**Kick-off: low-profile steering servo**

Racers of 1:10 model cars want the steering servo lower in the chassis, because a tall one raises the centre of gravity and fouls the upper deck. We will make a single-axis digital position servo for them, 3,000 a year. It is a middle-priced product: cost matters, but height and precision come first.

**Fit.** The chassis opening is 41 x 20.5 mm, open at the output end for the lead. Mounting holes are 4.5 mm on 49 x 10 mm centres. Allow at most 60 mm over the mountings, 29 mm for the case including anything raised on it, and 37 mm to the top of the arm screw. The output axis must lie within 10 mm of one end of the body. Mass: 65 g at most.

**Interfaces.** Output: 25-tooth servo spline, 5.9 mm across, with an M3 arm screw. Lead: three-way JR-pattern plug. Supply: 4.8 to 7.4 V, with about 28 W available at stall. Command: pulses of 900 to 2,100 microseconds at 333 Hz for 60 degrees to each side.

**Performance at 7.4 V.** Stall torque 1.26 N m, working torque 0.42 N m through a run, and 60 degrees in 0.07 s without load. The arm is 20 mm long, and the output must carry its side force at stall. Lost motion at the spline: 1 degree at most.

**Use.** Dust, vibration and light splashes, but no immersion. Drivers will jam the wheels against kerbs, and a short stall must not burn the servo out. Hard stops must protect the inside if someone turns the arm by hand. Owners will open it to change gears, so it must come apart with a screwdriver.

**Our shop.** We are a small precision milling and gear-cutting shop. We have no hob or broach for the output spline, and we cannot grind a bore smaller than 3 mm.

# The design

**What 1.26 N m asks of a 29 mm case**

On a 20 mm arm the stall torque is 1.26 / 0.020 = 63 N, and the working torque is 21 N. The speed target is 60 / 0.07 = 857 deg/s. Those figures, the side force and the height decide almost everything.

I want a coreless motor, because its light copper cup reverses quickly. A 17 mm frame giving 12.5 mN m at stall and 21,500 rpm free at 7.4 V suits the opening. It draws 3.8 A stalled, which is 28 W. The speed allows a ratio of at most 129,000 / 857 = 150. The torque needs 1.26 / 0.0125 = 101 before losses. I go close to the upper limit, at 149 : 1, so the train may lose up to 32%.

The motor can stand beside the output or lie down. With 0.8 mm under it, the deck, gears, upper bearing and roof need 11.6 mm above it, and a low ring round the spline adds 1 mm. Lying down, the 17 mm can makes 30.4 mm, over the limit, and needs a right-angle mesh. Standing up, an 18 mm long motor makes 31.4 mm. A short 13 mm frame makes 26.4 mm, so I stand that one up and accept a less common motor.

**Four stages on four axes**

Three stages would need 5.3 : 1 each. At my 10.75 mm output centres that makes the last wheel 9.0 mm in pitch radius and 9.3 mm at its tips, while the inside of the case is only 9.2 mm from its centre line. Four stages fit:

- 10 : 57 at module 0.3
- 12 : 48 at module 0.3
- 10 : 35 at module 0.4
- 15 : 28 at module 0.5

The module grows with the load. At the output the tooth force is 1.26 / 0.007 = 180 N tangentially, on a 3 mm face. Pinions are shifted outward by 0.4 modules and wheels inward by the same, which thickens the small teeth and keeps the centres standard.

The output sits at x = -12, which is 8.25 mm from the end of the body. The lower and top gears share a 2 mm pin at x = -1.25. The rear gear is at x = 7.75, only 1.05 mm from the motor axis, so a pin rising from the deck would run into the motor pinion. A pin hung from the roof would have about 3 mm of seat to hold a wheel 6 mm below it. Instead I build a bridge over the motor pinion and make the rear pinion solid, with a journal at each end. Its wheel becomes a cup that drops over the bridge. The cup is 8.8 mm across and clears the top pinion by 0.15 mm.

The lower wheel has to pass the output shaft, so the shaft is necked to 3.6 mm there, leaving 0.22 mm. No drive torque passes the neck, only bending from the lower bearing and the sensor's slight friction.

The middle pin takes 180 N and 104 N from the top gear's two meshes, both to the same side. Taken as simply supported over 9.1 mm, it sees 508 N mm / 0.776 mm³ = 655 MPa, so it is hardened 100Cr6. It slides 3 mm into the deck, on to a floor 0.4 mm thick, and is held above in a bronze insert. Pressed in, it would trap the lower and output gears, and changing either would need a press.

**Holding the spline straight**

The bearing centres are 11.25 mm apart, and the arm pulls 5.2 mm above the upper one. The full tooth force is 192 N. If it lines up with the arm force, the upper bearing takes 96 + 92 = 188 N and the lower one 95 - 29 = 66 N; if it opposes it, the lower one takes 95 + 29 = 124 N. Bronze bushes would cost up to 0.1 x 254 N x 3 mm = 76 N mm, 6% of the torque, in a train with little to spare. I fit MR106 ball bearings, rated 218 N static: a sealed one 3 mm wide above and an open one 2.5 mm wide below. The 5.9 mm spline passes through the 6 mm bore, so the output can be one piece.

With no hob or broach for that spline, I have the output gear metal injection moulded in 16MnCr5, then case-hardened, with only its journals ground. The same shot gives the stop lug and the sensor pocket. The lug meets a rib in the upper case at 90 degrees to each side, beyond the commanded 60.

The other gears are hobbed, each pinion pressed into its wheel and the motor pinion on to the motor's shaft. The top and rear pinions and their wheels are 16MnCr5, the lower pinion 42CrMo4, the lower wheel brass and the motor pinion stainless 303. The top pinion has a 3 mm ground bore, the smallest we can grind, lined with a bronze bush. Pressing closes bronze bores, so the bush and all three inserts are reamed to 2 mm afterwards.

**A case that carries bearings and heat**

A moulded plastic case would need three tools for 3,000 sets a year, creep under a bearing loaded with 188 N, and keep the motor's heat in. I mill three pieces from 6061-T6. The middle case holds motor, sensor and deck, the upper case holds the ears and the upper bearing, and the cover closes the board's bay. The middle and the upper case each have their bearing and pin seats cut in one set-up. The motor bore is cut from the other side, so the first mesh gets 0.042 mm of backlash. Four M2 x 16 screws from below clamp the stack, with 6.1 mm in the upper case's threads. Their heads sit inside relieved corners.

**Angle, board and lead**

A 5 kilohm potentiometer sits under the output shaft. It knows its angle at power-up and needs no magnet near the motor; wiper wear is the price, and I have still to ask the maker for its life. Its 280 degrees exceed the 180 between stops. An acetal coupler with crush ribs grips its blade without play.

The 1 mm board is cut out round the motor. Two foam pads, squeezed from 3 to 2.2 mm under the sensor, hold it on the cover's lip. All eight wires are soldered on its open underside, so it folds out without unsoldering. The flat lead leaves through a rubber grommet, squeezed in a notch at the lower seam.

**Building it**

The bridge's insert, then bearing, sensor and output go into the middle case first. The lower gear then slides in sideways under the bridge, and the middle pin slides down through it. From here the case stays upright until the upper case traps the pin. The motor comes from below and is held by two countersunk screws from above. The rear gear, the top gear and the upper case follow from above, then board, grommet and cover from below. To service it, with the arm off, the four case screws free the upper case, and the top gear and then the rear gear lift out. The middle pin then pulls out by hand, and the lower gear slides out sideways, turning against the motor pinion as it goes. Its wheel sits in the output shaft's neck and holds the output gear down, so the output gear lifts out last.

**Check against the brief**

- **Opening and holes:** met. The body is 40.5 x 20 mm in an opening of 41 x 20.5 mm, with 4.5 mm holes on 49 x 10 mm.
- **Over the mountings:** met, 54.4 mm against 60 mm.
- **Heights:** met, 26.4 mm of 29 for the case and 33.2 mm of 37 to the screw's crown without an arm; the arm's web under the screw head may add up to 3.8 mm.
- **Output axis:** met, 8.25 mm from the end, where 10 mm is allowed.
- **Mass:** met. The parts add up to 57 g and the lead's cores to about 2 g, which makes 59 g against 65 g, to be weighed.
- **Spline, arm screw and plug:** met, with 25 teeth on 5.9 mm, an M3 x 6 screw and a three-way JR plug.
- **Supply power:** met at 7.4 x 3.8 = 28 W, which is all that the supply offers.
- **Supply range and pulse command:** to be tested with the controller's program.
- **Stall torque:** to be tested. It needs 68% efficiency, and I estimate 77% greased. The lower ratio that the speed calls for eats into that difference, and 1.26 / (0.0125 x 0.77) = 131 : 1 uses it up.
- **Speed:** missed on paper, to be tested. Free motor speed gives 60 degrees in 0.069 s, which leaves almost nothing for run-up and friction. The 2 g rotor adds about 0.013 s of run-up, more than a lower ratio alone can win back at 1.26 N m. Before release the servo needs a motor with a quicker rotor as well as a lower ratio, within the same 28 W. Even 131 : 1 takes 0.061 s at free speed and leaves 0.009 s for run-up and friction, so I must still find out whether such a motor is sold in this size.
- **Working torque:** missed on paper if held without pause in still air, and to be tested for heat. A third of the stall current gives 1.27² x 1.95 ohm = 3.1 W. Held without pause in still air, over 0.0047 m² at 10 W/m²K, that is about 66 K of rise. From 25 °C the controller's 70 °C limit comes after 45 K and then takes the drive below 0.42 N m, so the test must last a whole run on a hot day. Before that, the motor must make less heat at this torque or the case must shed more, as a lower ratio by itself adds heat.
- **Side force:** met with the pull at the middle of the exposed spline, 188 N against 218 N. That is a thin margin: a link about 5 mm higher uses it up, and a crash can exceed it. The buyer must say how high the link sits, and I must work out the crash load; either may call for a larger upper bearing.
- **Lost motion:** to be tested. I estimate 0.54 degrees at nominal sizes. Of this, 0.04 comes from the middle pin's 0.008 mm of play in the deck, and half of the rest from the teeth.
- **Hard stops:** met at 90 degrees for stall torque; 232 N on about 2 mm² is 118 MPa, against about 275 MPa at yield for 6061-T6. A harder wrench by hand is to be tested.
- **Short stall:** to be tested. The controller cuts the drive to a third after 0.6 s. A third still makes 3.1 W, so a long jam could bring the case to 25 + 66 = 91 °C and burn fingers. From 70 °C the controller therefore keeps lowering the drive until the reading falls, at some cost in steering force. Aluminium at 70 °C still burns at a touch, so the manual tells owners to let the case cool first.
- **Dust, vibration and splashes:** to be tested. Bearing seal, close joints, grommet and threadlocker do the work; it is not waterproof.
- **Gear changes with a screwdriver:** missed for the motor pinion, which is pressed on its shaft; met for the rear, top, lower and output gears, as the middle pin pulls out by hand. For the buyer: may the motor and its pinion be one spare, with two wires to solder?
- **Volume and cost:** not shown for 3,000 a year, and not costed. The machining hours for each set and the cost, with the output gear's mould, must be worked out before release.

The weakest spots are the flanks and the pin seat. I estimate about 1,900 MPa on the hardened teeth at stall, about 1,100 at working load, and about 770 MPa on the brass wheel at stall, which is high for brass. That wheel needs a harder metal. The lower pinion sees about 1,700 MPa at stall in 42CrMo4 with no hardening specified, so it needs hardened flanks. The middle pin's seat has only 0.5 mm of wall towards the motor bore. The pin slides, so it can also turn and rock in this soft aluminium, and the seat's wear under reversing load must be tested.

The quicker motor and the lower ratio called for before release are not in the model below yet: it still has the motor with the 2 g rotor and the 149 : 1 train. Nor are the harder lower wheel and pinion, or any change against the heat at working torque.

design.py (build123d, millimetres) builds the pieces and their assembly, and ends with product, the parts list, where each made piece names the folder of its shop programs. Its other words: bodies: what moves as one, the first standing still; joins: how the copies of a body hold; joints: a tree, each at 0 in the pose drawn; couples: gears, screws, belts and cables; cables: drawn only; order: each copy with the way it comes from, and how far; show: about six seconds of the product at work; part_of: the larger machine; yearly: how many are made in a year; spec: the ratings, loads, sizes and flows of such a product; drives: what moves each axis; tools: tool points with their payload. Part 1 of 2:

FILE: design.py
"""Low-profile coreless digital servo: 40.5 x 20 x 25.4, four spur stages, 149 : 1, 1.26 N m at 7.4 V."""
import math
from collections import namedtuple

from build123d import *


# ---- Case ----
LENGTH, WIDTH, HEIGHT = 40.5, 20, 25.4
CORNER_R = 1
EDGE = 0.2
LOWER_SEAM, UPPER_SEAM = 4.1, 11.5
RELIEF, RELIEF_DEPTH, RELIEF_R, RELIEF_EDGE_R = 5.2, 1.6, 2.5, 0.6
SCREW_X, SCREW_Y = 18, 7.75
SCREW_D, SCREW_LENGTH, SCREW_CLEAR, SCREW_THREAD = 2, 16, 2.2, 7
EAR_Z, EAR_T, EAR_SPAN, EAR_EDGE, EAR_TIP_R = 16.6, 2.2, 54.4, 0.15, 0.2
EAR_PLAIN = 2  # the ears' chamfer stops where its cutter would meet the wall
EAR_HOLE, EAR_PITCH_X, EAR_PITCH_Y, EAR_SLOT = 4.5, 49, 10, 2.2  # standard-size servo bay, 41 x 20.5
OUTPUT_X = -12
RING_D, RING_H, RING_EDGE, RING_BORE = 9.6, 1, 0.4, 6.5
PAD_H, PAD_TIP_X, PAD_TIP_R = 0.5, 9, 1.4
FLUTES, FLUTE_X, FLUTE_PITCH, FLUTE_W, FLUTE_DEPTH = 7, -6, 3, 2, 0.3
FLUTE_Y, FLUTE_STEP = 6.4, 0.5
GROOVES, GROOVE_Z, GROOVE_PITCH, GROOVE_W, GROOVE_DEPTH = 4, 5.1, 1.6, 0.8, 0.4
WALL, PILOT_CUT, PILOT_R, PILOT_PLAY = 0.8, 5.75, 4, 0.04
FLOOR, LIP_H, TRAY_WALL, TRAY_R = 0.6, 0.6, 1.3, 1.1
BAY_END_X, BAY_TOP, BAY_R = 1.8, 10.3, 2.2
CHANNEL_Z, DECK_Z = 13.7, 14.9
STOP_RIB_T, STOP_RIB_R = 3, 2
HOLLOW_X, HOLLOW_Y, HOLLOW_L, HOLLOW_W, HOLLOW_R, HOLLOW_TOP = 4, 6.1, 20, 5.8, 2.2, 24.3
GEAR_ROOM, FACE_GAP, LEAD_IN = 0.22, 0.2, 0.15

# ---- Gear train: module, teeth, profile shift, thinning ----
PRESSURE_ANGLE, THINNING = 20, 0.02  # a tooth is thinned by this share of its module, and a mesh has both gears' thinning as backlash
Gear = namedtuple("Gear", "module teeth shift thinning", defaults=[THINNING])
MOTOR_PINION, LOWER_WHEEL = Gear(0.3, 10, 0.4), Gear(0.3, 57, -0.4, 0.12)  # more backlash, as the motor's seat is bored from the other side
LOWER_PINION, REAR_WHEEL = Gear(0.3, 12, 0.4), Gear(0.3, 48, -0.4)
REAR_PINION, TOP_WHEEL = Gear(0.4, 10, 0.4), Gear(0.4, 35, -0.4)
TOP_PINION, OUTPUT_GEAR = Gear(0.5, 15, 0.4), Gear(0.5, 28, -0.4)
LOWER_WHEEL_T, REAR_WHEEL_T, TOP_WHEEL_T, OUTPUT_GEAR_T, MOTOR_PINION_T = 0.7, 1, 2.2, 3, 1.4
PRESS, TOP_PRESS, INSERT_PRESS, STUB_PRESS = 0.02, 0.025, 0.04, 0.06
END_PLAY = 0.05
PIN_BORE, PIN_PLAY, PINION_BORE, PIN_CHAMFER = 2, 0.008, 2.02, 0.15  # ground steel in bronze and in the deck, H7/g5
PIN_FLOOR = 0.4  # left under the middle pin as its stop
BUSH_D = 3  # the smallest bore that can be ground
INSERT_D, INSERT_H, REAMER_RUN_OUT = 3.5, 2, 0.3
BRIDGE_D, BRIDGE_GAP, BRIDGE_BORE = 7.3, 1.3, 4.1
THRUST_D, THRUST_H = 2.9, 0.1
CUP_D, CUP_BORE, CUP_ROOF = 8.8, 7.6, 1.2
LOWER_STUB, REAR_STUB, TOP_STUB_D = (3.9, 3.3), (4.3, 3.4), 6  # the small ones over their turned-down teeth, and the wheel's pilot hole
KNURL_TEETH, KNURL_GAP, KNURL_H = 12, 0.28, 0.04

# ---- Output ----
SPLINE_TEETH, SPLINE_D, SPLINE_ROOT, SPLINE_LAND = 25, 5.9, 5.3, 0.12  # 25T servo spline
SPLINE_TOP, SPLINE_CHAMFER = 30.8, 0.3
ARM_SCREW_D, ARM_SCREW_LENGTH, ARM_THREAD = 3, 6, 6.8
SHANK_D, NECK_D, NECK_L, CORING_D, CORING_TIP_D, CORING_DEPTH = 6.7, 3.6, 1.2, 2.4, 2.1, 12
STOP_W, STOP_H, STOP_REACH, STOP_FILLET = 3, 2.2, 6.1, 2
COUPLER_L, COUPLER_W, COUPLER_H, COUPLER_PRESS = 4.6, 3.5, 2.1, 0.08
GATE_ROOM_D, GATE_ROOM_H = 2, 0.6
SOCKET_DEPTH, SOCKET_PLAY, GRIP_PRESS, GRIP_R, GRIP_PITCH, GRIP_LEAD = 1.3, 0.05, 0.1, 0.25, 2, 0.3  # crush ribs, tight on the blade
TRAVEL = 60

# ---- Ball bearings MR106, 6 x 10: the lower open, the upper sealed; 218 N static, against 124 and 188 N at stall on a 20 mm arm ----
BEARING_BORE, BEARING_OD, LOWER_BEARING_W, UPPER_BEARING_W = 6, 10, 2.5, 3
BALLS, BALL_D, RACE_T, RACE_PLAY, SEAL_T, SEAL_SUNK = 10, 1.2, 0.5, 0.003, 0.4, 0.1
LOWER_BEARING_Z, UPPER_BEARING_Z = 10.9, 21.9
BEARING_PRESS, BEARING_PLAY, SHOULDER_BORE, RACE_RELIEF = 0.01, 0.003, 8.5, 0.2  # seats N7, journals h5

# ---- Motor and sensor ----
MOTOR_D, MOTOR_L, MOTOR_TOP, MOTOR_PLAY = 17, 13, 13.8, 0.05
MOTOR_SHAFT_D, MOTOR_SHAFT_L, MOTOR_HOLE_CIRCLE, MOTOR_THREAD = 1.5, 1.5, 11, 2.6
CAN_WALL, MAGNET_D, MAGNET_L, FRONT_T, AIR_GAP, HUB_T, COMMUTATOR_D = 0.8, 13.2, 9.5, 1.5, 0.25, 0.6, 3
END_CAP_D, END_CAP_T = 15.8, 1.5
TAG_W, TAG_T, TAG_Z, TAG_ANGLE = 1.2, 0.3, 0.7, 25
SMALL_SCREW_D, SMALL_CLEAR, SMALL_SINK_D = 1.6, 1.8, 3.2
MOTOR_SCREW_L, SENSOR_SCREW_L = 3, 4
SENSOR_L, SENSOR_W, SENSOR_H, SENSOR_R = 9.5, 9, 2.4, 1
SENSOR_BOSS_H, SENSOR_SHAFT_D, SENSOR_ROTOR_D, SENSOR_ROTOR_T, SENSOR_ROOF = 0.4, 3, 7, 1.2, 0.6
LUG_PITCH, LUG_W, LUG_T = 13.2, 3.2, 1
LEG_PITCH, LEG_L, LEG_W, LEG_T, LEG_Z = 1.6, 1, 0.7, 0.3, 0.6
BLADE_W, BLADE_L = 1.5, 1.4

# ---- Board, lead and plug ----
BOARD_T, BOARD_ROOM, BOARD_PLAY, BOARD_END_X, BOARD_R = 1, 1.1, 0.15, 1.8, 1.7
LEAD_PAD_X, LEAD_PAD_PITCH, SENSOR_PAD_X, MOTOR_PAD_X, MOTOR_PAD_Y = -13, 2, -3.8, -2.4, 6
MOTOR_WIRE_D, SENSOR_WIRE_D, WIRE_GAP, WIRE_BEND = 0.8, 0.6, 1.1, 2.2
FILM_T, FILM_X, FILM_W, FILM_R = 0.1, -14, 16, 2
FOAM_X, FOAM_Y, FOAM_L, FOAM_W, FOAM_T, FOAM_R = -9.5, 3.5, 5.2, 3, 3, 0.5
LABEL_D, LABEL_Z = 8, 4.4
CORE_D, LEAD_Z = 1.3, 3
COLLAR_W, COLLAR_H, COLLAR_L = 7, 4.2, 1.3
NOSE_W, NOSE_H, NOSE_L, NOSE_STEP, GROMMET_R = 5.6, 3.3, 4.2, 0.2, 0.7
NOTCH_W, NOTCH_H, BARB_W, BARB_H, BARB_L = 5.5, 2.9, 6.8, 3.3, 1
GROMMET_NECK_W, GROMMET_NECK_H = 5.8, 3.2  # the notch squeezes the neck's wall by a sixth, on to the lead
PLUG_L, PLUG_W, PLUG_T, PLUG_PITCH = 14, 7.8, 2.7, 2.54  # JR servo plug, for 0.64 square pins
PLUG_REAR_L, PLUG_STEP, PLUG_NOSE, PLUG_KEY = 6.6, 0.1, 3.6, 0.4
WINDOW_L, LATCH_L, LATCH_W = 4, 2.2, 1.2
CAVITY, PIN_WAY, PIN_SIZE, PLUG_END_WALL, CONTACT_L = 1.7, 1, 0.64, 0.8, 11
PLUG_X, PLUG_Y, PLUG_HEADING, PLUG_DIP, PLUG_ROLL = 29.5, -45, -38, 35, 62
# The red core's way from the grommet to the plug, each point with the direction from red to orange.
LEAD_WAY = [((-31, 0, 3.9), (0, -1, 0)), ((-36.6, 1.5, 6.4), (-0.1, -1, 0.2)), ((-42.2, 7, 13), (-0.1, -0.9, 0.4)),
            ((-42, 13, 21.5), (-0.2, -0.8, 0.55)), ((-34, 20, 30), (-0.25, -0.7, 0.65)), ((-22, 24, 32.4), (-0.1, -0.6, 0.8)),
            ((-6, 26, 30.7), (0.1, -0.4, 0.9)), ((9.4, 23, 22.6), (0.4, -0.1, 0.9)), ((20, 15, 14.5), (0.45, 0, 0.9)),
            ((24.5, 2, 11.6), (0.5, 0.1, 0.85)), ((24, -13, 12.1), (0.6, 0, 0.8)), ((22, -28, 13.9), (0.7, 0, 0.7))]


def pitch_r(gear):
    return gear.module * gear.teeth / 2


def tip_r(gear):
    return pitch_r(gear) + gear.module * (1 + gear.shift)


def root_r(gear):
    return pitch_r(gear) - gear.module * (1.25 - gear.shift)


def polar(r, degrees, x=0):
    return x + r * math.cos(math.radians(degrees)), r * math.sin(math.radians(degrees))


# ---- Sizes that follow ----
MIDDLE_X = OUTPUT_X + pitch_r(OUTPUT_GEAR) + pitch_r(TOP_PINION)
REAR_X = MIDDLE_X + pitch_r(TOP_WHEEL) + pitch_r(REAR_PINION)
MOTOR_X = MIDDLE_X + pitch_r(LOWER_WHEEL) + pitch_r(MOTOR_PINION)
CHANNEL_W = 2 * (tip_r(LOWER_WHEEL) + GEAR_ROOM)
STOP_X = OUTPUT_X + STOP_W / 2
RING_TOP = HEIGHT + RING_H
BOARD_Z = LOWER_SEAM + LIP_H
MOTOR_ROOM_D, MOTOR_ROOM_Z = MOTOR_D + 2 * LEAD_IN, MOTOR_TOP - MOTOR_L + END_CAP_T - LEAD_IN
MOTOR_PINION_Z = MOTOR_TOP + MOTOR_SHAFT_L - MOTOR_PINION_T
BRIDGE_BORE_TOP = MOTOR_TOP + MOTOR_SHAFT_L + FACE_GAP
LOWER_GEAR_Z = CHANNEL_Z + END_PLAY
LOWER_WHEEL_Z = MOTOR_TOP + FACE_GAP
REAR_WHEEL_Z = DECK_Z + FACE_GAP
OUTPUT_GEAR_Z = REAR_WHEEL_Z + REAR_WHEEL_T + FACE_GAP
OUTPUT_GEAR_TOP = OUTPUT_GEAR_Z + OUTPUT_GEAR_T
TOP_WHEEL_Z = OUTPUT_GEAR_TOP + FACE_GAP
ROOF_Z, CEILING_Z = TOP_WHEEL_Z, UPPER_BEARING_Z
INSERT_Z = CEILING_Z - THRUST_H
INSERT_TOP = INSERT_Z + INSERT_H
GEAR_TOP = INSERT_Z - END_PLAY
BUSH_Z, BUSH_L = OUTPUT_GEAR_Z - THRUST_H, GEAR_TOP - OUTPUT_GEAR_Z
LOWER_PINION_TOP = BUSH_Z - END_PLAY
CUP_TOP = OUTPUT_GEAR_TOP
BRIDGE_INSERT_TOP = CUP_TOP - CUP_ROOF - THRUST_H - END_PLAY
BRIDGE_TOP, BRIDGE_SEAT_Z = BRIDGE_INSERT_TOP - THRUST_H, BRIDGE_INSERT_TOP - INSERT_H
PIN_D, PIN_FOOT_Z = PIN_BORE - PIN_PLAY, BAY_TOP + PIN_FLOOR
PIN_TOP, REAR_PINION_Z = INSERT_TOP - THRUST_H, BRIDGE_SEAT_Z + THRUST_H
SEAT_D, JOURNAL_D = BEARING_OD - BEARING_PRESS, BEARING_BORE - BEARING_PLAY
BEARING_SEAT_TOP = UPPER_BEARING_Z + UPPER_BEARING_W
SPLINE_Z = BEARING_SEAT_TOP + RACE_RELIEF
NECK_Z = LOWER_WHEEL_Z - FACE_GAP
BLADE_TOP = LOWER_BEARING_Z + SOCKET_DEPTH - 2 * END_PLAY
CASE_SCREWS = [(x * SCREW_X, y * SCREW_Y) for x, y in ((-1, -1), (1, -1), (1, 1), (-1, 1))]
EAR_HOLES = [(x * EAR_PITCH_X / 2, y * EAR_PITCH_Y / 2) for x, y in ((-1, -1), (-1, 1), (1, 1), (1, -1))]
MOTOR_HOLES = [polar(MOTOR_HOLE_CIRCLE / 2, angle) for angle in (-60, 60, 180)]
MOTOR_SCREWS = [(MOTOR_X + x, y) for x, y in MOTOR_HOLES if x > 0]
SENSOR_SCREWS = [(OUTPUT_X, y * LUG_PITCH / 2) for y in (-1, 1)]
PIN_SEATS = [(MIDDLE_X, 0), (REAR_X, 0)]
FLUTE_ENDS = [(FLUTE_X + k * FLUTE_PITCH, FLUTE_Y - k * FLUTE_STEP) for k in range(FLUTES)]
LEAD_PADS = [(LEAD_PAD_X, k * LEAD_PAD_PITCH) for k in (-1, 0, 1)]  # signal, plus, ground
SENSOR_PADS = [(SENSOR_PAD_X, k * LEG_PITCH) for k in (-1, 0, 1)]
MOTOR_PADS = [(MOTOR_PAD_X, k * MOTOR_PAD_Y) for k in (-1, 1)]
LEAD_HOLE, SENSOR_HOLE, MOTOR_HOLE = 0.9, 0.5, 0.7
UP = (Align.CENTER, Align.CENTER, Align.MIN)
DOWN = (Align.CENTER, Align.CENTER, Align.MAX)


# ---- Outlines that several pieces share ----
def body_outline(inset=0):
    with BuildSketch() as outline:
        RectangleRounded(LENGTH - 2 * inset, WIDTH - 2 * inset, CORNER_R - inset)
    return outline.sketch


def relieved_outline():
    """The top and the bottom face: the body less its four corners."""
    with BuildSketch() as outline:
        Rectangle(LENGTH, WIDTH)
        with GridLocations(LENGTH, WIDTH, 2, 2):
            RectangleRounded(2 * RELIEF, 2 * RELIEF, RELIEF_R, mode=Mode.SUBTRACT)
        fillet([v for v in outline.vertices() if abs(v.X) > LENGTH / 2 - EDGE or abs(v.Y) > WIDTH / 2 - EDGE], RELIEF_EDGE_R)
    return outline.sketch


def pilot_outline(inset=0):
    """The eight-sided pilot at both seams, which passes inside the case screws."""
    with BuildSketch() as outline:
        Rectangle(LENGTH - 2 * (WALL + inset), WIDTH - 2 * (WALL + inset))
        chamfer(outline.vertices(), PILOT_CUT - inset * (2 - math.sqrt(2)))
        fillet(outline.vertices(), PILOT_R - inset)
    return outline.sketch


def ear_outline():
    with BuildSketch() as outline:
        RectangleRounded(EAR_SPAN, WIDTH, CORNER_R)
    return outline.sketch


def slotted_ear_outline():
    """The mounting holes open to the ends, by slots with rounded mouths."""
    with BuildSketch() as outline:
        add(ear_outline())
        with Locations(*EAR_HOLES):
            Circle(EAR_HOLE / 2, mode=Mode.SUBTRACT)
        with GridLocations(EAR_SPAN, EAR_PITCH_Y, 2, 2):
            Rectangle(EAR_HOLE, EAR_SLOT, mode=Mode.SUBTRACT)
        fillet([v for v in outline.vertices() if abs(v.X) > EAR_SPAN / 2 - END_PLAY and abs(v.Y) < (EAR_PITCH_Y + EAR_HOLE) / 2], EAR_TIP_R)
    return outline.sketch


def pad_outline():
    lean = math.degrees(math.acos((RING_D / 2 - PAD_TIP_R) / (PAD_TIP_X - OUTPUT_X)))
    root, tip = [[polar(r, side * lean, x) for side in (1, -1)] for r, x in ((RING_D / 2, OUTPUT_X), (PAD_TIP_R, PAD_TIP_X))]
    with BuildSketch() as outline:
        with BuildLine():
            ThreePointArc(root[0], (OUTPUT_X - RING_D / 2, 0), root[1])
            Line(root[1], tip[1])
            ThreePointArc(tip[1], (PAD_TIP_X + PAD_TIP_R, 0), tip[0])
            Line(tip[0], root[0])
        make_face()
    return outline.sketch


def ceiling_outline():
    """The gear room on both sides of the cross rib, whose ends are the hard stops."""
    with BuildSketch() as outline:
        with Locations((STOP_X + STOP_RIB_T / 2, 0)):
            with GridLocations(LENGTH + STOP_RIB_T, 0, 2, 1):
                RectangleRounded(LENGTH, WIDTH - 2 * WALL, STOP_RIB_R)
        add(pilot_outline(), mode=Mode.INTERSECT)
    return outline.sketch


def hollow_outline():
    """Two pockets that lighten the upper case's roof, on both sides of the pin seats."""
    with BuildSketch() as outline:
        with Locations((HOLLOW_X, -HOLLOW_Y), (HOLLOW_X, HOLLOW_Y)):
            RectangleRounded(HOLLOW_L, HOLLOW_W, HOLLOW_R)
    return outline.sketch


def bay_outline():
    """Room under the deck for the sensor and the board's parts."""
    with BuildSketch() as outline:
        add(pilot_outline(WALL))
        with Locations((BAY_END_X - LENGTH, 0)):
            RectangleRounded(2 * LENGTH, WIDTH - 4 * WALL, BAY_R, mode=Mode.INTERSECT)
    return outline.sketch


def board_recess_outline(inset=0):
    with BuildSketch() as outline:
        add(pilot_outline(inset))
        with Locations((BOARD_END_X - inset, 0)):
            Rectangle(LENGTH, WIDTH, align=(Align.MIN, Align.CENTER), mode=Mode.SUBTRACT)
        fillet(outline.vertices().group_by(Axis.X)[-1], BOARD_R - inset)
    return outline.sketch


def tray_outline():
    """The hollow of the bottom cover, which keeps a wall round the corner reliefs."""
    with BuildSketch() as outline:
        Rectangle(LENGTH - 2 * TRAY_WALL, WIDTH - 2 * TRAY_WALL)
        with GridLocations(LENGTH, WIDTH, 2, 2):
            RectangleRounded(2 * (RELIEF + WALL), 2 * (RELIEF + WALL), RELIEF_R + WALL, mode=Mode.SUBTRACT)
        fillet([v for v in outline.vertices() if abs(v.X) > LENGTH / 2 - TRAY_WALL - END_PLAY or abs(v.Y) > WIDTH / 2 - TRAY_WALL - END_PLAY], TRAY_R)
    return outline.sketch


def stop_outline():
    """The output gear's shank and its stop lug, which points to -X at neutral."""
    with BuildSketch() as outline:
        Rectangle(2 * STOP_REACH, STOP_W, align=(Align.MAX, Align.CENTER))
        Circle(SHANK_D / 2)
        fillet([v for v in outline.vertices() if -SHANK_D / 2 < v.X < 0], STOP_FILLET)
    return outline.sketch


def half_tooth(gear, r):
    """Half the angle that an involute tooth takes up at radius r."""
    pressure = math.radians(PRESSURE_ANGLE)
    at_r = math.acos(min(pitch_r(gear) * math.cos(pressure) / r, 1))
    thickness = gear.module * (math.pi / 2 + 2 * gear.shift * math.tan(pressure) - gear.thinning)
    return math.degrees(thickness / (2 * pitch_r(gear)) + math.tan(pressure) - pressure - math.tan(at_r) + at_r)


def toothed_outline(gear, outer_r=None):
    """Involute teeth, the first on +X, each flank in two arcs; outer_r turns their tips down."""
    root, tip = root_r(gear), outer_r or tip_r(gear)
    foot = max(root, pitch_r(gear) * math.cos(math.radians(PRESSURE_ANGLE)))
    radii, pitch = [foot + (tip - foot) * (k / 4) ** 1.5 for k in range(5)], 360 / gear.teeth
    with BuildSketch() as outline:
        with BuildLine():
            for k in range(gear.teeth):
                rising, falling = [[polar(r, k * pitch + side * half_tooth(gear, r)) for r in (root, *radii)] for side in (-1, 1)]
                for flank in (rising, falling):
                    if foot > root:
                        Line(flank[0], flank[1])
                    ThreePointArc(*flank[1:4])
                    ThreePointArc(*flank[3:])
                ThreePointArc(rising[-1], polar(tip, k * pitch), falling[-1])
                ThreePointArc(falling[0], polar(root, (k + 0.5) * pitch), polar(root, (k + 1) * pitch - half_tooth(gear, root)))
        make_face()
    return outline.sketch


def stub_socket(pinion, stub_d, bore):
    """Corners of the broached hole in a soft wheel, into which its pinion's turned-down teeth bite."""
    inner, outer = bore / 2 + PRESS, (stub_d - STUB_PRESS) / 2
    return [polar(r, k * 360 / pinion.teeth + side * half_tooth(pinion, r))
            for k in range(pinion.teeth) for r, side in ((inner, -1), (outer, -1), (outer, 0), (outer, 1), (inner, 1))]


def spline_corners():
    """The serration of the output, with a land at each tip and root."""
    land = math.degrees(SPLINE_LAND / SPLINE_D)
    return [polar(diameter / 2, (k + step) * 360 / SPLINE_TEETH + side * land)
            for k in range(SPLINE_TEETH) for diameter, step in ((SPLINE_D, 0), (SPLINE_ROOT, 0.5)) for side in (-1, 1)]


def circles_at(part, z, d):
    """The round edges of diameter d at height z."""
    return [e for e in part.edges().filter_by(GeomType.CIRCLE) if abs(e.radius - d / 2) < 1e-4 and abs(e.center().Z - z) < 1e-4]


# ---- Case pieces, about the middle of the servo's base ----
def make_upper_case():
    with BuildPart() as case:
        # Mounting ears
        with BuildSketch(Plane.XY.offset(EAR_Z)):
            add(slotted_ear_outline())
        extrude(amount=EAR_T)
        chamfer(case.edges().group_by(Axis.Z)[-1], EAR_EDGE)
        with BuildSketch(Plane.XY.offset(EAR_Z)):
            Rectangle(LENGTH + 2 * EAR_PLAIN, WIDTH)
        extrude(amount=EAR_T)
        # Body, relieved at its corners
        with BuildSketch(Plane.XY.offset(UPPER_SEAM)):
            add(body_outline())
        extrude(amount=HEIGHT - RELIEF_DEPTH - UPPER_SEAM)
        with BuildSketch(Plane.XY.offset(HEIGHT - RELIEF_DEPTH)):
            add(relieved_outline())
        extrude(amount=RELIEF_DEPTH)
        chamfer(case.edges().group_by(Axis.Z)[-1], EDGE)
        # Tapering pad, ring and flutes
        with BuildSketch(Plane.XY.offset(HEIGHT)):
            add(pad_outline())
        extrude(amount=PAD_H)
        with Locations((OUTPUT_X, 0, HEIGHT + PAD_H)):
            Cylinder(RING_D / 2, RING_H - PAD_H, align=UP)
        chamfer(circles_at(case, RING_TOP, RING_D), RING_EDGE)
        with BuildSketch(Plane.XY.offset(HEIGHT)):
            for x, y in FLUTE_ENDS:
                with Locations((x, WIDTH / 2), (x, -WIDTH / 2)):
                    SlotCenterToCenter(WIDTH - 2 * y, FLUTE_W, rotation=90)
        extrude(amount=-FLUTE_DEPTH, mode=Mode.SUBTRACT)
        # Gear room
        with BuildSketch(Plane.XY.offset(UPPER_SEAM)):
            add(pilot_outline())
        extrude(amount=ROOF_Z - UPPER_SEAM, mode=Mode.SUBTRACT)
        chamfer(case.faces().sort_by(Axis.Z)[0].inner_wires()[0].edges(), LEAD_IN)
        # The top wheel and the bearing's way in part the cross rib into the two stops
        with BuildSketch(Plane.XY.offset(ROOF_Z)):
            add(ceiling_outline())
            with Locations((MIDDLE_X, 0)):
                Circle(tip_r(TOP_WHEEL) + GEAR_ROOM)
            with Locations((OUTPUT_X, 0)):
                Circle(BEARING_OD / 2 + LEAD_IN)
        extrude(amount=CEILING_Z - ROOF_Z, mode=Mode.SUBTRACT)
        with BuildSketch(Plane.XY.offset(CEILING_Z)):
            add(hollow_outline())
        extrude(amount=HOLLOW_TOP - CEILING_Z, mode=Mode.SUBTRACT)
        # Seat of the MR106 bearing, relieved over its inner ring, and seats of the pin inserts
        with Locations((OUTPUT_X, 0, CEILING_Z)):
            Cylinder(SEAT_D / 2, UPPER_BEARING_W, align=UP, mode=Mode.SUBTRACT)
            Cylinder(SHOULDER_BORE / 2, UPPER_BEARING_W + RACE_RELIEF, align=UP, mode=Mode.SUBTRACT)
            Cylinder(RING_BORE / 2, RING_TOP - CEILING_Z, align=UP, mode=Mode.SUBTRACT)
        with Locations(*[(x, y, CEILING_Z) for x, y in PIN_SEATS]):
            Cylinder(INSERT_D / 2, INSERT_TOP - CEILING_Z, align=UP, mode=Mode.SUBTRACT)
        chamfer(circles_at(case, CEILING_Z, INSERT_D) + circles_at(case, CEILING_Z, SEAT_D), LEAD_IN - END_PLAY)
        # M2 threads for the case screws
        with Locations(*[(x, y, UPPER_SEAM) for x, y in CASE_SCREWS]):
            Cylinder(SCREW_D / 2, SCREW_THREAD, align=UP, mode=Mode.SUBTRACT)
    return case.part


def make_middle_case():
    with BuildPart() as case:
        with BuildSketch(Plane.XY.offset(LOWER_SEAM)):
            add(body_outline())
        extrude(amount=UPPER_SEAM - LOWER_SEAM)
        # Four grooves between five cooling ribs
        with BuildSketch(*[Plane.XY.offset(GROOVE_Z + k * GROOVE_PITCH) for k in range(GROOVES)]):
            Rectangle(EAR_SPAN, 2 * WIDTH)
            add(body_outline(GROOVE_DEPTH), mode=Mode.SUBTRACT)
        extrude(amount=GROOVE_W, mode=Mode.SUBTRACT)
        # Gear deck, which pilots the upper case
        with BuildSketch(Plane.XY.offset(UPPER_SEAM)):
            add(pilot_outline(PILOT_PLAY))
        extrude(amount=DECK_Z - UPPER_SEAM)
        chamfer(case.edges().group_by(Axis.Z)[-1], EDGE)
        # Seat of the lower MR106 bearing; the bore of its shoulder pilots the sensor
        with Locations((OUTPUT_X, 0, DECK_Z)):
            CounterBoreHole(SHOULDER_BORE / 2, SEAT_D / 2, DECK_Z - LOWER_BEARING_Z, DECK_Z - BAY_TOP)
        # Bridge over the motor pinion, with the seat of the rear gear's lower insert
        with Locations((REAR_X, 0, DECK_Z)):
            Cylinder(BRIDGE_D / 2, BRIDGE_TOP - DECK_Z, align=UP)
        with Locations((REAR_X, 0, BRIDGE_TOP)):
            Hole(INSERT_D / 2, BRIDGE_TOP - BRIDGE_SEAT_Z)
        chamfer(circles_at(case, DECK_Z, SEAT_D) + circles_at(case, BRIDGE_TOP, INSERT_D), LEAD_IN)
        # Channel for the lower wheel, which runs under the bridge, and the middle pin's seat beside the motor
        with Locations((MIDDLE_X, 0, CHANNEL_Z)):
            Box(CHANNEL_W, WIDTH, BRIDGE_GAP, align=UP, mode=Mode.SUBTRACT)
            CounterSinkHole(PIN_BORE / 2, PIN_BORE / 2 + THRUST_H, CHANNEL_Z - PIN_FOOT_Z, 90)
        # Recess for the board and the cover's lip, sensor bay and motor bore
        with BuildSketch(Plane.XY.offset(LOWER_SEAM)):
            add(pilot_outline())
        extrude(amount=LIP_H, mode=Mode.SUBTRACT)
        with BuildSketch(Plane.XY.offset(BOARD_Z)):
            add(board_recess_outline())
        extrude(amount=BOARD_ROOM, mode=Mode.SUBTRACT)
        with BuildSketch(Plane.XY.offset(LOWER_SEAM)):
            add(bay_outline())
        extrude(amount=BAY_TOP - LOWER_SEAM, mode=Mode.SUBTRACT)
        with Locations((MOTOR_X, 0, LOWER_SEAM)):
            Cylinder((MOTOR_D + MOTOR_PLAY) / 2, MOTOR_TOP - LOWER_SEAM, align=UP, mode=Mode.SUBTRACT)
            Cylinder(BRIDGE_BORE / 2, BRIDGE_BORE_TOP - LOWER_SEAM, align=UP, mode=Mode.SUBTRACT)
        with Locations((MOTOR_X, 0, BOARD_Z)):
            Cone((MOTOR_D + MOTOR_PLAY) / 2 + LEAD_IN, (MOTOR_D + MOTOR_PLAY) / 2 - LEAD_IN, 2 * LEAD_IN, align=UP, mode=Mode.SUBTRACT)
        # Screw holes, M1.6 threads for the sensor, and the grommet's notch
        with Locations(*[(x, y, DECK_Z) for x, y in MOTOR_SCREWS]):
            CounterSinkHole(SMALL_CLEAR / 2, SMALL_SINK_D / 2, DECK_Z - MOTOR_TOP, 90)
        with Locations(*[(x, y, BAY_TOP) for x, y in SENSOR_SCREWS]):
            Cylinder(SMALL_SCREW_D / 2, DECK_Z - BAY_TOP, align=UP, mode=Mode.SUBTRACT)
        with Locations(*[(x, y, UPPER_SEAM) for x, y in CASE_SCREWS]):
            Hole(SCREW_CLEAR / 2)
        with Locations((-LENGTH / 2, 0, LEAD_Z)):
            Box(2 * TRAY_WALL, NOTCH_W, NOTCH_H, mode=Mode.SUBTRACT)
    return case.part


def make_bottom_cover():
    with BuildPart() as cover:
        with BuildSketch():
            add(relieved_outline())
        extrude(amount=RELIEF_DEPTH)
        chamfer(cover.edges().group_by(Axis.Z)[0], EDGE)
        with BuildSketch(Plane.XY.offset(RELIEF_DEPTH)):
            add(body_outline())
        extrude(amount=LOWER_SEAM - RELIEF_DEPTH)
        # Lip that enters the middle case and carries the board
        with BuildSketch(Plane.XY.offset(LOWER_SEAM)):
            add(pilot_outline(PILOT_PLAY))
        extrude(amount=LIP_H)
        chamfer(cover.edges().group_by(Axis.Z)[-1], LEAD_IN)
        with BuildSketch(Plane.XY.offset(FLOOR)):
            add(tray_outline())
        extrude(amount=BOARD_Z - FLOOR, mode=Mode.SUBTRACT)
        with Locations((MOTOR_X, 0, MOTOR_ROOM_Z)):
            Cylinder(MOTOR_ROOM_D / 2, BOARD_Z - MOTOR_ROOM_Z, align=UP, mode=Mode.SUBTRACT)
        with Locations(*[(x, y, LOWER_SEAM) for x, y in CASE_SCREWS]):
            Hole(SCREW_CLEAR / 2)
        # Notch for the grommet
        with Locations((-LENGTH / 2, 0, LEAD_Z - NOTCH_H / 2)):
            Box(4 * TRAY_WALL, NOTCH_W, LOWER_SEAM, align=UP, mode=Mode.SUBTRACT)
    return cover.part


# ---- Gears, each about its own axis with its lower end on z = 0 ----
def make_motor_pinion():
    with BuildPart() as pinion:
        with BuildSketch():
            add(toothed_outline(MOTOR_PINION))
            Circle(MOTOR_SHAFT_D / 2, mode=Mode.SUBTRACT)
        extrude(amount=MOTOR_PINION_T)
    return pinion.part


def stepped_pinion(gear, steps):
    """Steps of (diameter, length) from below, toothed where they stand over the root."""
    with BuildPart() as pinion:
        z = 0
        for d, length in steps:
            with BuildSketch(Plane.XY.offset(z)):
                if d / 2 > root_r(gear):
                    add(toothed_outline(gear, d / 2))
                else:
                    Circle(d / 2)
            extrude(amount=length)
            z += length
    return pinion.part


LOWER_PINION_STEPS = [(THRUST_D, LOWER_WHEEL_Z - LOWER_GEAR_Z), (LOWER_STUB[0], LOWER_WHEEL_T),
                      (2 * tip_r(LOWER_PINION), LOWER_PINION_TOP - LOWER_WHEEL_Z - LOWER_WHEEL_T)]
REAR_PINION_STEPS = [(PIN_D, PIN_TOP - GEAR_TOP), (THRUST_D, THRUST_H), (REAR_STUB[0], CUP_ROOF),
                     (2 * tip_r(REAR_PINION), GEAR_TOP - THRUST_H - CUP_TOP), (THRUST_D, THRUST_H), (PIN_D, PIN_TOP - GEAR_TOP)]


def make_lower_pinion():
    with BuildPart() as pinion:
        add(stepped_pinion(LOWER_PINION, LOWER_PINION_STEPS))
        Hole(PINION_BORE / 2)
    return pinion.part


def make_rear_pinion():
    """Solid with its two journals, which run in the bridge and in the upper case and so keep its teeth square."""
    with BuildPart() as pinion:
        add(stepped_pinion(REAR_PINION, REAR_PINION_STEPS))
        chamfer(circles_at(pinion, 0, PIN_D) + circles_at(pinion, PIN_TOP - REAR_PINION_Z, PIN_D), PIN_CHAMFER)
    return pinion.part


def make_top_pinion():
    """Pressed into the top wheel, its ground stub holds five times the 0.73 N m that it passes at stall."""
    length = GEAR_TOP - OUTPUT_GEAR_Z
    with BuildPart() as pinion:
        with BuildSketch():
            add(toothed_outline(TOP_PINION))
        extrude(amount=TOP_WHEEL_Z - OUTPUT_GEAR_Z)
        Cylinder((TOP_STUB_D + TOP_PRESS) / 2, length, align=UP)
        Hole(BUSH_D / 2)
        chamfer(circles_at(pinion, length, TOP_STUB_D + TOP_PRESS), LEAD_IN)
    return pinion.part


def make_top_bush():
    """Lines the top pinion, and stands out below as its thrust face on the lower pinion."""
    with BuildPart() as bush:
        Cylinder((BUSH_D + TOP_PRESS) / 2, BUSH_L, align=UP)
        Hole(PIN_BORE / 2)
        chamfer(circles_at(bush, BUSH_L, BUSH_D + TOP_PRESS) + circles_at(bush, 0, PIN_BORE), LEAD_IN)
    return bush.part


def make_lower_wheel():
    with BuildPart() as wheel:
        with BuildSketch():
            add(toothed_outline(LOWER_WHEEL))
            Polygon(*stub_socket(LOWER_PINION, *LOWER_STUB), align=None, mode=Mode.SUBTRACT)
        extrude(amount=LOWER_WHEEL_T)
    return wheel.part


def make_rear_wheel():
    with BuildPart() as wheel:
        with BuildSketch():
            add(toothed_outline(REAR_WHEEL))
        extrude(amount=REAR_WHEEL_T)
        Cylinder(CUP_D / 2, CUP_TOP - REAR_WHEEL_Z, align=UP)
        Cylinder(CUP_BORE / 2, CUP_TOP - CUP_ROOF - REAR_WHEEL_Z, align=UP, mode=Mode.SUBTRACT)
        with BuildSketch():
            Polygon(*stub_socket(REAR_PINION, *REAR_STUB), align=None)
        extrude(amount=CUP_TOP - REAR_WHEEL_Z, mode=Mode.SUBTRACT)
    return wheel.part


def make_top_wheel():
    with BuildPart() as wheel:
        with BuildSketch():
            add(toothed_outline(TOP_WHEEL))
            Circle(TOP_STUB_D / 2, mode=Mode.SUBTRACT)
        extrude(amount=TOP_WHEEL_T)
    return wheel.part


def make_output_gear():
    """Spline, journals, gear and stop lug in one metal moulding; the upper bearing slides on over the spline."""
    teeth_z, neck_z, shoulder_z, spline_z, top = [z - LOWER_BEARING_Z for z in (OUTPUT_GEAR_Z, NECK_Z, UPPER_BEARING_Z - END_PLAY, SPLINE_Z, SPLINE_TOP)]
    with BuildPart() as gear:
        with BuildSketch(Plane.XY.offset(spline_z)):
            Polygon(*spline_corners(), align=None)
        extrude(amount=top - spline_z)
        with BuildSketch(Plane.XZ):
            Polygon((SPLINE_D / 2 - SPLINE_CHAMFER, top), (SPLINE_D / 2 + EDGE, top - SPLINE_CHAMFER - EDGE), (SPLINE_D / 2 + EDGE, top), align=None)
        revolve(axis=Axis.Z, mode=Mode.SUBTRACT)
        # Journals of the MR106 bearings, and between their shoulders the shank, necked for the lower wheel
        Cylinder(JOURNAL_D / 2, spline_z, align=UP)
        chamfer(circles_at(gear, 0, JOURNAL_D), LEAD_IN)
        with Locations((0, 0, LOWER_BEARING_W)):
            Cylinder(SHANK_D / 2, shoulder_z - LOWER_BEARING_W, align=UP)
        with BuildSketch(Plane.XY.offset(neck_z)):
            Circle(SHANK_D)
            Circle(NECK_D / 2, mode=Mode.SUBTRACT)
        extrude(amount=NECK_L, mode=Mode.SUBTRACT)
        # Teeth and stop lug
        with BuildSketch(Plane.XY.offset(teeth_z)):
            add(toothed_outline(OUTPUT_GEAR))
        extrude(amount=OUTPUT_GEAR_T)
        with BuildSketch(Plane.XY.offset(teeth_z + OUTPUT_GEAR_T)):
            add(stop_outline())
            Circle(STOP_REACH, mode=Mode.INTERSECT)
        extrude(amount=STOP_H)
        # Pocket that keys the sensor's coupler to the lug
        with BuildSketch():
            SlotOverall(COUPLER_L, COUPLER_W)
        extrude(amount=COUPLER_H, mode=Mode.SUBTRACT)
        # Recess for the stub of the coupler's gate, so that the coupler seats on the pocket's floor
        with Locations((0, 0, COUPLER_H)):
            Cylinder(GATE_ROOM_D / 2, GATE_ROOM_H, align=UP, mode=Mode.SUBTRACT)
        # M3 thread for the arm screw, cored on below it to keep the moulding's wall even
        with Locations((0, 0, top)):
            Cylinder(ARM_SCREW_D / 2, ARM_THREAD, align=DOWN, mode=Mode.SUBTRACT)
            Cone(CORING_TIP_D / 2, CORING_D / 2, CORING_DEPTH, align=DOWN, mode=Mode.SUBTRACT)
    return gear.part


def make_sensor_coupler():
    """Pressed into the output gear, it grips the sensor's blade without play."""
    flat_ribs = [(x * GRIP_PITCH / 2, y * ((BLADE_W - GRIP_PRESS) / 2 + GRIP_R), GRIP_LEAD) for x in (-1, 1) for y in (-1, 1)]
    end_ribs = [(x * ((SENSOR_SHAFT_D - GRIP_PRESS) / 2 + GRIP_R), 0, GRIP_LEAD) for x in (-1, 1)]
    with BuildPart() as coupler:
        with BuildSketch():
            SlotOverall(COUPLER_L + COUPLER_PRESS, COUPLER_W + COUPLER_PRESS)
        extrude(amount=COUPLER_H)
        chamfer(coupler.edges().group_by(Axis.Z)[-1], EDGE)
        with BuildSketch():
            RectangleRounded(SENSOR_SHAFT_D + 2 * SOCKET_PLAY, BLADE_W + 2 * SOCKET_PLAY, GRIP_R)
        extrude(amount=SOCKET_DEPTH, mode=Mode.SUBTRACT)
        chamfer(coupler.faces().sort_by(Axis.Z)[0].inner_wires()[0].edges(), LEAD_IN)
        # Crush ribs, pointed toward the blade: two on each flat, and one at each end
        with Locations(*flat_ribs, *end_ribs):
            Cylinder(GRIP_R, SOCKET_DEPTH - GRIP_LEAD, align=UP)
            Cone(GRIP_R / 2, GRIP_R, GRIP_LEAD, align=DOWN)
    return coupler.part


def make_middle_pin():
    """It slides into the deck and pulls out by hand for gear changes; the lower and the top gear run on it."""
    length = PIN_TOP - PIN_FOOT_Z
    with BuildPart() as pin:
        Cylinder(PIN_D / 2, length, align=UP)
        chamfer(circles_at(pin, length, PIN_D), PIN_CHAMFER)
        # The foot clears what the reamer's lead leaves in the blind seat
        chamfer(circles_at(pin, 0, PIN_D), REAMER_RUN_OUT)
    return pin.part


def make_pin_insert():
    # The outside is knurled, and drawn plain
    with BuildPart() as insert:
        Cylinder((INSERT_D + INSERT_PRESS) / 2, INSERT_H, align=UP)
        Hole(PIN_BORE / 2)
        chamfer(circles_at(insert, INSERT_H, INSERT_D + INSERT_PRESS) + circles_at(insert, 0, PIN_BORE), LEAD_IN)
        # The bore is reamed in its blind seat, and the reamer's lead runs out in this countersink
        chamfer(circles_at(insert, INSERT_H, PIN_BORE), REAMER_RUN_OUT)
    return insert.part


# ---- Board and soft pieces ----
def board_outline():
    """Cut out round the motor, with a gap for the sensor's wires."""
    with BuildSketch() as outline:
        add(board_recess_outline(BOARD_PLAY))
        with Locations((MOTOR_X, 0)):
            Circle(MOTOR_D / 2 + WIRE_GAP, mode=Mode.SUBTRACT)
    return outline.sketch


def make_control_board():
    with BuildPart() as board:
        with BuildSketch():
            add(board_outline())
            for pads, hole in ((LEAD_PADS, LEAD_HOLE), (SENSOR_PADS, SENSOR_HOLE), (MOTOR_PADS, MOTOR_HOLE)):
                with Locations(*pads):
                    Circle(hole / 2, mode=Mode.SUBTRACT)
        extrude(amount=BOARD_T)
    return board.part


def make_insulator():
    with BuildPart() as film:
        with BuildSketch() as outline:
            with Locations((FILM_X, 0)):
                Rectangle(MOTOR_X - FILM_X, FILM_W, align=(Align.MIN, Align.CENTER))
            fillet(outline.vertices().group_by(Axis.X)[0], FILM_R)
            with Locations((MOTOR_X, 0)):
                Circle(FILM_W / 2)
        extrude(amount=FILM_T)
    return film.part


def make_foam_pad():
    """Drawn free: two of them, squeezed from 3 to 2.2 between the sensor and bare board, hold the board on the cover's lip."""
    with BuildPart() as pad:
        with BuildSketch():
            RectangleRounded(FOAM_L, FOAM_W, FOAM_R)
        extrude(amount=FOAM_T)
    return pad.part


def make_seal_label():
    with BuildPart() as label:
        Cylinder(LABEL_D / 2, FILM_T, align=UP)
    return label.part


def lead_slot(start, length):
    """The way of the flat three-core lead along X."""
    with BuildPart() as slot:
        with BuildSketch(Plane.YZ.offset(start)):
            SlotOverall(3 * CORE_D, CORE_D)
        extrude(amount=length)
    return slot.part


def grommet_body():
    """About the lead's axis, with the case's outer face at x = 0."""
    with BuildPart() as body:
        with BuildSketch(Plane.YZ.offset(-COLLAR_L)):
            RectangleRounded(COLLAR_W - NOSE_STEP, COLLAR_H - NOSE_STEP, GROMMET_R)
        with BuildSketch(Plane.YZ.offset(-COLLAR_L - NOSE_L)):
            RectangleRounded(NOSE_W, NOSE_H, GROMMET_R)
        loft()
        with BuildSketch(Plane.YZ):
            RectangleRounded(COLLAR_W, COLLAR_H, GROMMET_R)
        extrude(amount=-COLLAR_L)
        # Neck in the notch, and the barb behind the wall
        with BuildSketch(Plane.YZ):
            Rectangle(GROMMET_NECK_W, GROMMET_NECK_H)
        extrude(amount=TRAY_WALL)
        with BuildSketch(Plane.YZ.offset(TRAY_WALL)):
            RectangleRounded(BARB_W, BARB_H, GROMMET_R)
        extrude(amount=BARB_L)
    return body.part


def make_grommet():
    with BuildPart() as grommet:
        add(grommet_body())
        add(lead_slot(-COLLAR_L - NOSE_L, COLLAR_L + NOSE_L + TRAY_WALL + BARB_L), mode=Mode.SUBTRACT)
    return grommet.part


# ---- Bought parts ----
def make_motor_stator():
    """Can, inner magnet and brush cap, with the front face at z = 0."""
    with BuildPart() as stator:
        Cylinder(MOTOR_D / 2, MOTOR_L - END_CAP_T, align=DOWN)
        chamfer(stator.edges().sort_by(Axis.Z)[-1], 2 * EDGE)
        Cylinder(END_CAP_D / 2, MOTOR_L, align=DOWN)
        with Locations((0, 0, -FRONT_T)):
            Cylinder(MOTOR_D / 2 - CAN_WALL, MOTOR_L - FRONT_T - END_CAP_T, align=DOWN, mode=Mode.SUBTRACT)
        Cylinder(MAGNET_D / 2, MAGNET_L, align=DOWN)
        Cylinder((MOTOR_SHAFT_D + MOTOR_PLAY) / 2, MAGNET_L, align=DOWN, mode=Mode.SUBTRACT)
        with Locations(*MOTOR_HOLES):
            Cylinder(SMALL_SCREW_D / 2, MOTOR_THREAD, align=DOWN, mode=Mode.SUBTRACT)
        with BuildSketch(Plane.XY.offset(TAG_Z - MOTOR_L)):
            with PolarLocations(END_CAP_D / 2, 2, 180 - TAG_ANGLE, 2 * TAG_ANGLE, endpoint=True):
                Rectangle(MOTOR_D - END_CAP_D, TAG_W)
        extrude(amount=TAG_T / 2, both=True)
    return stator.part


def make_motor_rotor():
    """Self-supporting copper cup, hub, commutator and shaft, whose end is knurled for the pinion."""
    foot, hub_top = END_CAP_T + END_PLAY - MOTOR_L, -MAGNET_L - 2 * EDGE
    with BuildPart() as rotor:
        with Locations((0, 0, hub_top - HUB_T)):
            Cylinder(MOTOR_D / 2 - CAN_WALL - AIR_GAP, MAGNET_L + HUB_T - FRONT_T, align=UP)
        with Locations((0, 0, hub_top)):
            Cylinder(MAGNET_D / 2 + AIR_GAP, MAGNET_L, align=UP, mode=Mode.SUBTRACT)
        with Locations((0, 0, foot)):
            Cylinder(COMMUTATOR_D / 2, hub_top - foot, align=UP)
            Cylinder(MOTOR_SHAFT_D / 2, MOTOR_SHAFT_L - foot, align=UP)
        chamfer(rotor.edges().sort_by(Axis.Z)[-1], LEAD_IN)
        with Locations((0, 0, MOTOR_SHAFT_L - MOTOR_PINION_T)):
            Cylinder(MOTOR_SHAFT_D / 2 + KNURL_H, MOTOR_PINION_T - LEAD_IN, align=UP)
            with PolarLocations(MOTOR_SHAFT_D / 2 + KNURL_H, KNURL_TEETH):
                Box(4 * KNURL_H, KNURL_GAP, MOTOR_PINION_T, align=UP, mode=Mode.SUBTRACT)
    return rotor.part


def make_sensor_body():
    """Potentiometer with its mounting face at z = 0."""
    with BuildPart() as body:
        with BuildSketch():
            RectangleRounded(SENSOR_L, SENSOR_W, SENSOR_R)
        extrude(amount=-SENSOR_H)
        with BuildSketch():
            SlotCenterToCenter(LUG_PITCH, LUG_W, rotation=90)
            with GridLocations(0, LUG_PITCH, 1, 2):
                Circle(SMALL_CLEAR / 2, mode=Mode.SUBTRACT)
        extrude(amount=-LUG_T)
        Cylinder((SHOULDER_BORE - MOTOR_PLAY) / 2, SENSOR_BOSS_H, align=UP)
        chamfer(body.edges().sort_by(Axis.Z)[-1], EDGE)
        with Locations((0, 0, -SENSOR_ROOF)):
            Cylinder((SENSOR_SHAFT_D + MOTOR_PLAY) / 2, SENSOR_ROOF + SENSOR_BOSS_H, align=UP, mode=Mode.SUBTRACT)
            Cylinder(SENSOR_ROTOR_D / 2 + EDGE, SENSOR_ROTOR_T + 2 * END_PLAY, align=DOWN, mode=Mode.SUBTRACT)
        with Locations((SENSOR_L / 2, 0, LEG_Z - SENSOR_H)):
            with GridLocations(0, LEG_PITCH, 1, 3):
                Box(2 * LEG_L, LEG_W, LEG_T)
    return body.part


def make_sensor_shaft():
    foot, top = -SENSOR_ROOF - END_PLAY, BLADE_TOP - BAY_TOP
    with BuildPart() as shaft:
        with Locations((0, 0, foot)):
            Cylinder(SENSOR_ROTOR_D / 2, SENSOR_ROTOR_T, align=DOWN)
            Cylinder(SENSOR_SHAFT_D / 2, top - foot, align=UP)
        with Locations((0, 0, top)):
            with GridLocations(0, BLADE_W + SENSOR_SHAFT_D, 1, 2):
                Box(SENSOR_SHAFT_D, SENSOR_SHAFT_D, BLADE_L, align=DOWN, mode=Mode.SUBTRACT)
        chamfer(shaft.edges().group_by(Axis.Z)[-1].filter_by(Axis.X), LEAD_IN)
    return shaft.part


def inner_ring(width):
    """MR106 inner ring with its balls."""
    with BuildPart() as ring:
        Cylinder(BEARING_BORE / 2 + RACE_T, width, align=UP)
        Hole(BEARING_BORE / 2)
        chamfer(circles_at(ring, 0, BEARING_BORE) + circles_at(ring, width, BEARING_BORE), LEAD_IN)
        with Locations((0, 0, width / 2)):
            with PolarLocations((BEARING_BORE + BEARING_OD) / 4, BALLS):
                Sphere(BALL_D / 2)
    return ring.part


def outer_ring(width, sealed):
    """MR106 outer ring; the seals' lips run on the inner ring."""
    with BuildPart() as ring:
        Cylinder(BEARING_OD / 2, width, align=UP)
        chamfer(ring.edges().filter_by(GeomType.CIRCLE), LEAD_IN)
        Hole(BEARING_OD / 2 - RACE_T)
        with Locations((0, 0, width / 2)):
            Torus((BEARING_BORE + BEARING_OD) / 4, BALL_D / 2 + RACE_PLAY, mode=Mode.SUBTRACT)
        if sealed:
            with BuildSketch(*[Plane.XY.offset(z) for z in (SEAL_SUNK, width - SEAL_SUNK - SEAL_T)]):
                Circle(BEARING_OD / 2 - RACE_T)
                Circle(BEARING_BORE / 2 + RACE_T + RACE_PLAY, mode=Mode.SUBTRACT)
            extrude(amount=SEAL_T)
    return ring.part


def make_lower_inner_ring():
    return inner_ring(LOWER_BEARING_W)


def make_lower_outer_ring():
    return outer_ring(LOWER_BEARING_W, sealed=False)


def make_upper_inner_ring():
    return inner_ring(UPPER_BEARING_W)


def make_upper_outer_ring():
    return outer_ring(UPPER_BEARING_W, sealed=True)


def cross_recess(head_d, top, depth):
    with BuildPart() as recess:
        for plane in (Plane.XZ, Plane.YZ):
            with BuildSketch(plane):
                Polygon((-0.31 * head_d, top), (-0.1 * head_d, top - depth), (0.1 * head_d, top - depth), (0.31 * head_d, top), align=None)
            extrude(amount=0.07 * head_d, both=True)
    return recess.part


def pan_screw(d, length, head_d, head_h):
    """A pan head, rounded above and below its rim."""
    with BuildPart() as screw:
        with BuildSketch(Plane.XZ):
            with BuildLine():
                Polyline((0.2 * head_d, head_h), (0, head_h), (0, -length), (0.38 * d, -length), (d / 2, 0.12 * d - length), (d / 2, 0), (0.45 * head_d, 0))
                ThreePointArc((0.45 * head_d, 0), (0.49 * head_d, 0.17 * head_h), (head_d / 2, 0.4 * head_h))
                ThreePointArc((head_d / 2, 0.4 * head_h), (0.39 * head_d, 0.8 * head_h), (0.2 * head_d, head_h))
            make_face()
        revolve(axis=Axis.Z)
        add(cross_recess(head_d, head_h, 0.75 * head_h), mode=Mode.SUBTRACT)
    return screw.part


def make_case_screw():
    return pan_screw(SCREW_D, SCREW_LENGTH, 3.5, 1.3)


def make_arm_screw():
    return pan_screw(ARM_SCREW_D, ARM_SCREW_LENGTH, 5.6, 2.4)


def make_sensor_screw():
    return pan_screw(SMALL_SCREW_D, SENSOR_SCREW_L, 3.2, 1.3)


def make_motor_screw():
    """Countersunk, with the top of its head at z = 0."""
    head_d, shank_z = 2.8, (SMALL_SCREW_D - SMALL_SINK_D) / 2
    with BuildPart() as screw:
        Cylinder(SMALL_SCREW_D / 2, MOTOR_SCREW_L, align=DOWN)
        chamfer(screw.edges().sort_by(Axis.Z)[0], EDGE)
        Cone(SMALL_SCREW_D / 2, SMALL_SINK_D / 2, -shank_z, align=DOWN)
        Cylinder(head_d / 2, MOTOR_SCREW_L, align=DOWN, mode=Mode.INTERSECT)
        add(cross_recess(head_d, 0, -shank_z), mode=Mode.SUBTRACT)
    return screw.part

def make_plug_housing():
    """Along X with the sockets at +X and the latches on top."""
    window_x = PLUG_L / 2 - PLUG_NOSE - WINDOW_L
    with BuildPart() as plug:
        Box(PLUG_L, PLUG_W - 2 * PLUG_STEP, PLUG_T - 2 * PLUG_STEP)
        with Locations((-PLUG_L / 2, 0, 0)):
            Box(PLUG_REAR_L, PLUG_W, PLUG_T, align=(Align.MIN, Align.CENTER, Align.CENTER))
        # Two bevelled edges key the plug
        chamfer(plug.edges().filter_by(Axis.X).group_by(Axis.X)[-1].group_by(Axis.Z)[0], PLUG_KEY)
        with Locations((window_x, 0, CAVITY / 2 - EDGE)):
            Box(WINDOW_L, PLUG_W, PLUG_T, align=(Align.MIN, Align.CENTER, Align.MIN), mode=Mode.SUBTRACT)
        with BuildSketch(Plane.YZ.offset(-PLUG_L / 2)):
            with GridLocations(PLUG_PITCH, 0, 3, 1):
                Rectangle(CAVITY, CAVITY)
        extrude(amount=PLUG_L - PLUG_END_WALL, mode=Mode.SUBTRACT)
        with BuildSketch(Plane.YZ.offset(PLUG_L / 2)):
            with GridLocations(PLUG_PITCH, 0, 3, 1):
                Rectangle(PIN_WAY, PIN_WAY)
        extrude(amount=-PLUG_END_WALL, mode=Mode.SUBTRACT)
        # A latch finger behind each contact
        with Locations((window_x, 0, PLUG_T / 2 - PLUG_STEP)):
            with GridLocations(0, PLUG_PITCH, 1, 3):
                Box(LATCH_L, LATCH_W, (PLUG_T - CAVITY) / 2 + EDGE, align=(Align.MIN, Align.CENTER, Align.MAX))
    return plug.part


def make_plug_contact():
    """Crimp socket, placed as in the housing's middle way."""
    nose, box_x = PLUG_L / 2 - PLUG_END_WALL, PLUG_L / 2 - PLUG_NOSE - WINDOW_L + LATCH_L
    size = CAVITY - END_PLAY
    with BuildPart() as contact:
        with Locations((nose, 0, 0)):
            Box(nose - box_x, size, size, align=(Align.MAX, Align.CENTER, Align.CENTER))
        with Locations((nose, 0, -size / 2)):
            Box(CONTACT_L, size, size - 2 * EDGE, align=(Align.MAX, Align.CENTER, Align.MIN))
        with Locations((nose, 0, 0)):
            Box(nose - box_x, PIN_SIZE, PIN_SIZE, align=(Align.MAX, Align.CENTER, Align.CENTER), mode=Mode.SUBTRACT)
        with Locations((box_x + LATCH_L / 2, 0, size / 2)):
            Sphere(PIN_SIZE / 2)
    return contact.part


# ---- Places ----
def meshed(turn, gear, mate, side):
    """The turn of a mate that lies on that side (0 or 180) of a gear."""
    return (side + 180 - 180 / mate.teeth - (turn - side) * gear.teeth / mate.teeth) % (360 / mate.teeth)


MOTOR_TURN = meshed(0, LOWER_WHEEL, MOTOR_PINION, 0)
REAR_TURN = meshed(0, LOWER_PINION, REAR_WHEEL, 0)
TOP_WHEEL_TURN = meshed(REAR_TURN, REAR_PINION, TOP_WHEEL, 180)
TOP_PINION_TURN = meshed(0, OUTPUT_GEAR, TOP_PINION, 0)
PLUG_TURN = Rot(0, 0, PLUG_HEADING) * Rot(0, PLUG_DIP, 0) * Rot(PLUG_ROLL, 0, 0)
PLUG_PLACE = Pos(PLUG_X, PLUG_Y, -(PLUG_TURN * make_plug_housing()).bounding_box().min.Z) * PLUG_TURN


def lead_core(k):
    """One core of the lead, from its pad to its contact: k is 1 for orange, 0 for red, -1 for brown."""
    pad_x, pad_y = LEAD_PADS[1 - k]
    inside = [((pad_x, pad_y, BOARD_Z - CORE_D / 2), (-1, 0, -0.4)),
              ((TRAY_WALL + BARB_L - LENGTH / 2, -k * CORE_D, LEAD_Z), (-1, 0, 0)),
              ((-LENGTH / 2 - COLLAR_L - NOSE_L, -k * CORE_D, LEAD_Z), (-1, 0, 0))]
    mouth, crimp = [(PLUG_PLACE * Pos(x, k * PLUG_PITCH, 0)).position for x in (-PLUG_L / 2, PLUG_L / 2 - PLUG_END_WALL - CONTACT_L)]
    way = [Vector(inside[-1][0]), *(Vector(at) + Vector(across).normalized() * k * CORE_D for at, across in LEAD_WAY), mouth]
    loop = [(b, (b - a).normalized() + (c - b).normalized()) for a, b, c in zip(way, way[1:], way[2:])]
    points = inside + loop + [(mouth, crimp - mouth), (crimp, crimp - mouth)]
    return [["case", list(at), list(Vector(heading).normalized())] for at, heading in points]


def motor_wire(k):
    x, y = polar(MOTOR_D / 2, 180 - k * TAG_ANGLE, MOTOR_X)
    return [["case", [x, y, MOTOR_TOP - MOTOR_L + TAG_Z], [-1, 0.5 * k, 0]], ["case", [MOTOR_PAD_X, k * MOTOR_PAD_Y, BOARD_Z], [0, 0, 1]]]


def sensor_wire(k):
    """From the sensor's leg down between board and motor, and in a loop up into its pad."""
    y, leg_z, gap_x = k * LEG_PITCH, BAY_TOP - SENSOR_H + LEG_Z, MOTOR_X - (MOTOR_D + WIRE_GAP) / 2 + END_PLAY
    loop_r = (gap_x - SENSOR_PAD_X) / 2
    loop_z = FLOOR + FILM_T + SENSOR_WIRE_D + loop_r
    return [["case", [x, y, z], heading] for x, z, heading in (
        (OUTPUT_X + SENSOR_L / 2 + LEG_L, leg_z, [1, 0, 0]), (gap_x - WIRE_BEND, leg_z, [1, 0, 0]), (gap_x, leg_z - WIRE_BEND, [0, 0, -1]), (gap_x, loop_z, [0, 0, -1]),
        (gap_x - loop_r, loop_z - loop_r, [-1, 0, 0]), (SENSOR_PAD_X, loop_z, [0, 0, 1]), (SENSOR_PAD_X, BOARD_Z, [0, 0, 1]))]


if __name__ == "__main__":
    case_screw, motor_screw, sensor_screw = make_case_screw(), make_motor_screw(), make_sensor_screw()
    pin_insert, foam_pad, plug_contact = make_pin_insert(), make_foam_pad(), make_plug_contact()
    assembly = Compound(children=[
        Location((0, 0, 0)) * make_middle_case(),  # Middle case-1
        Location((0, 0, 0)) * make_upper_case(),  # Upper case-1
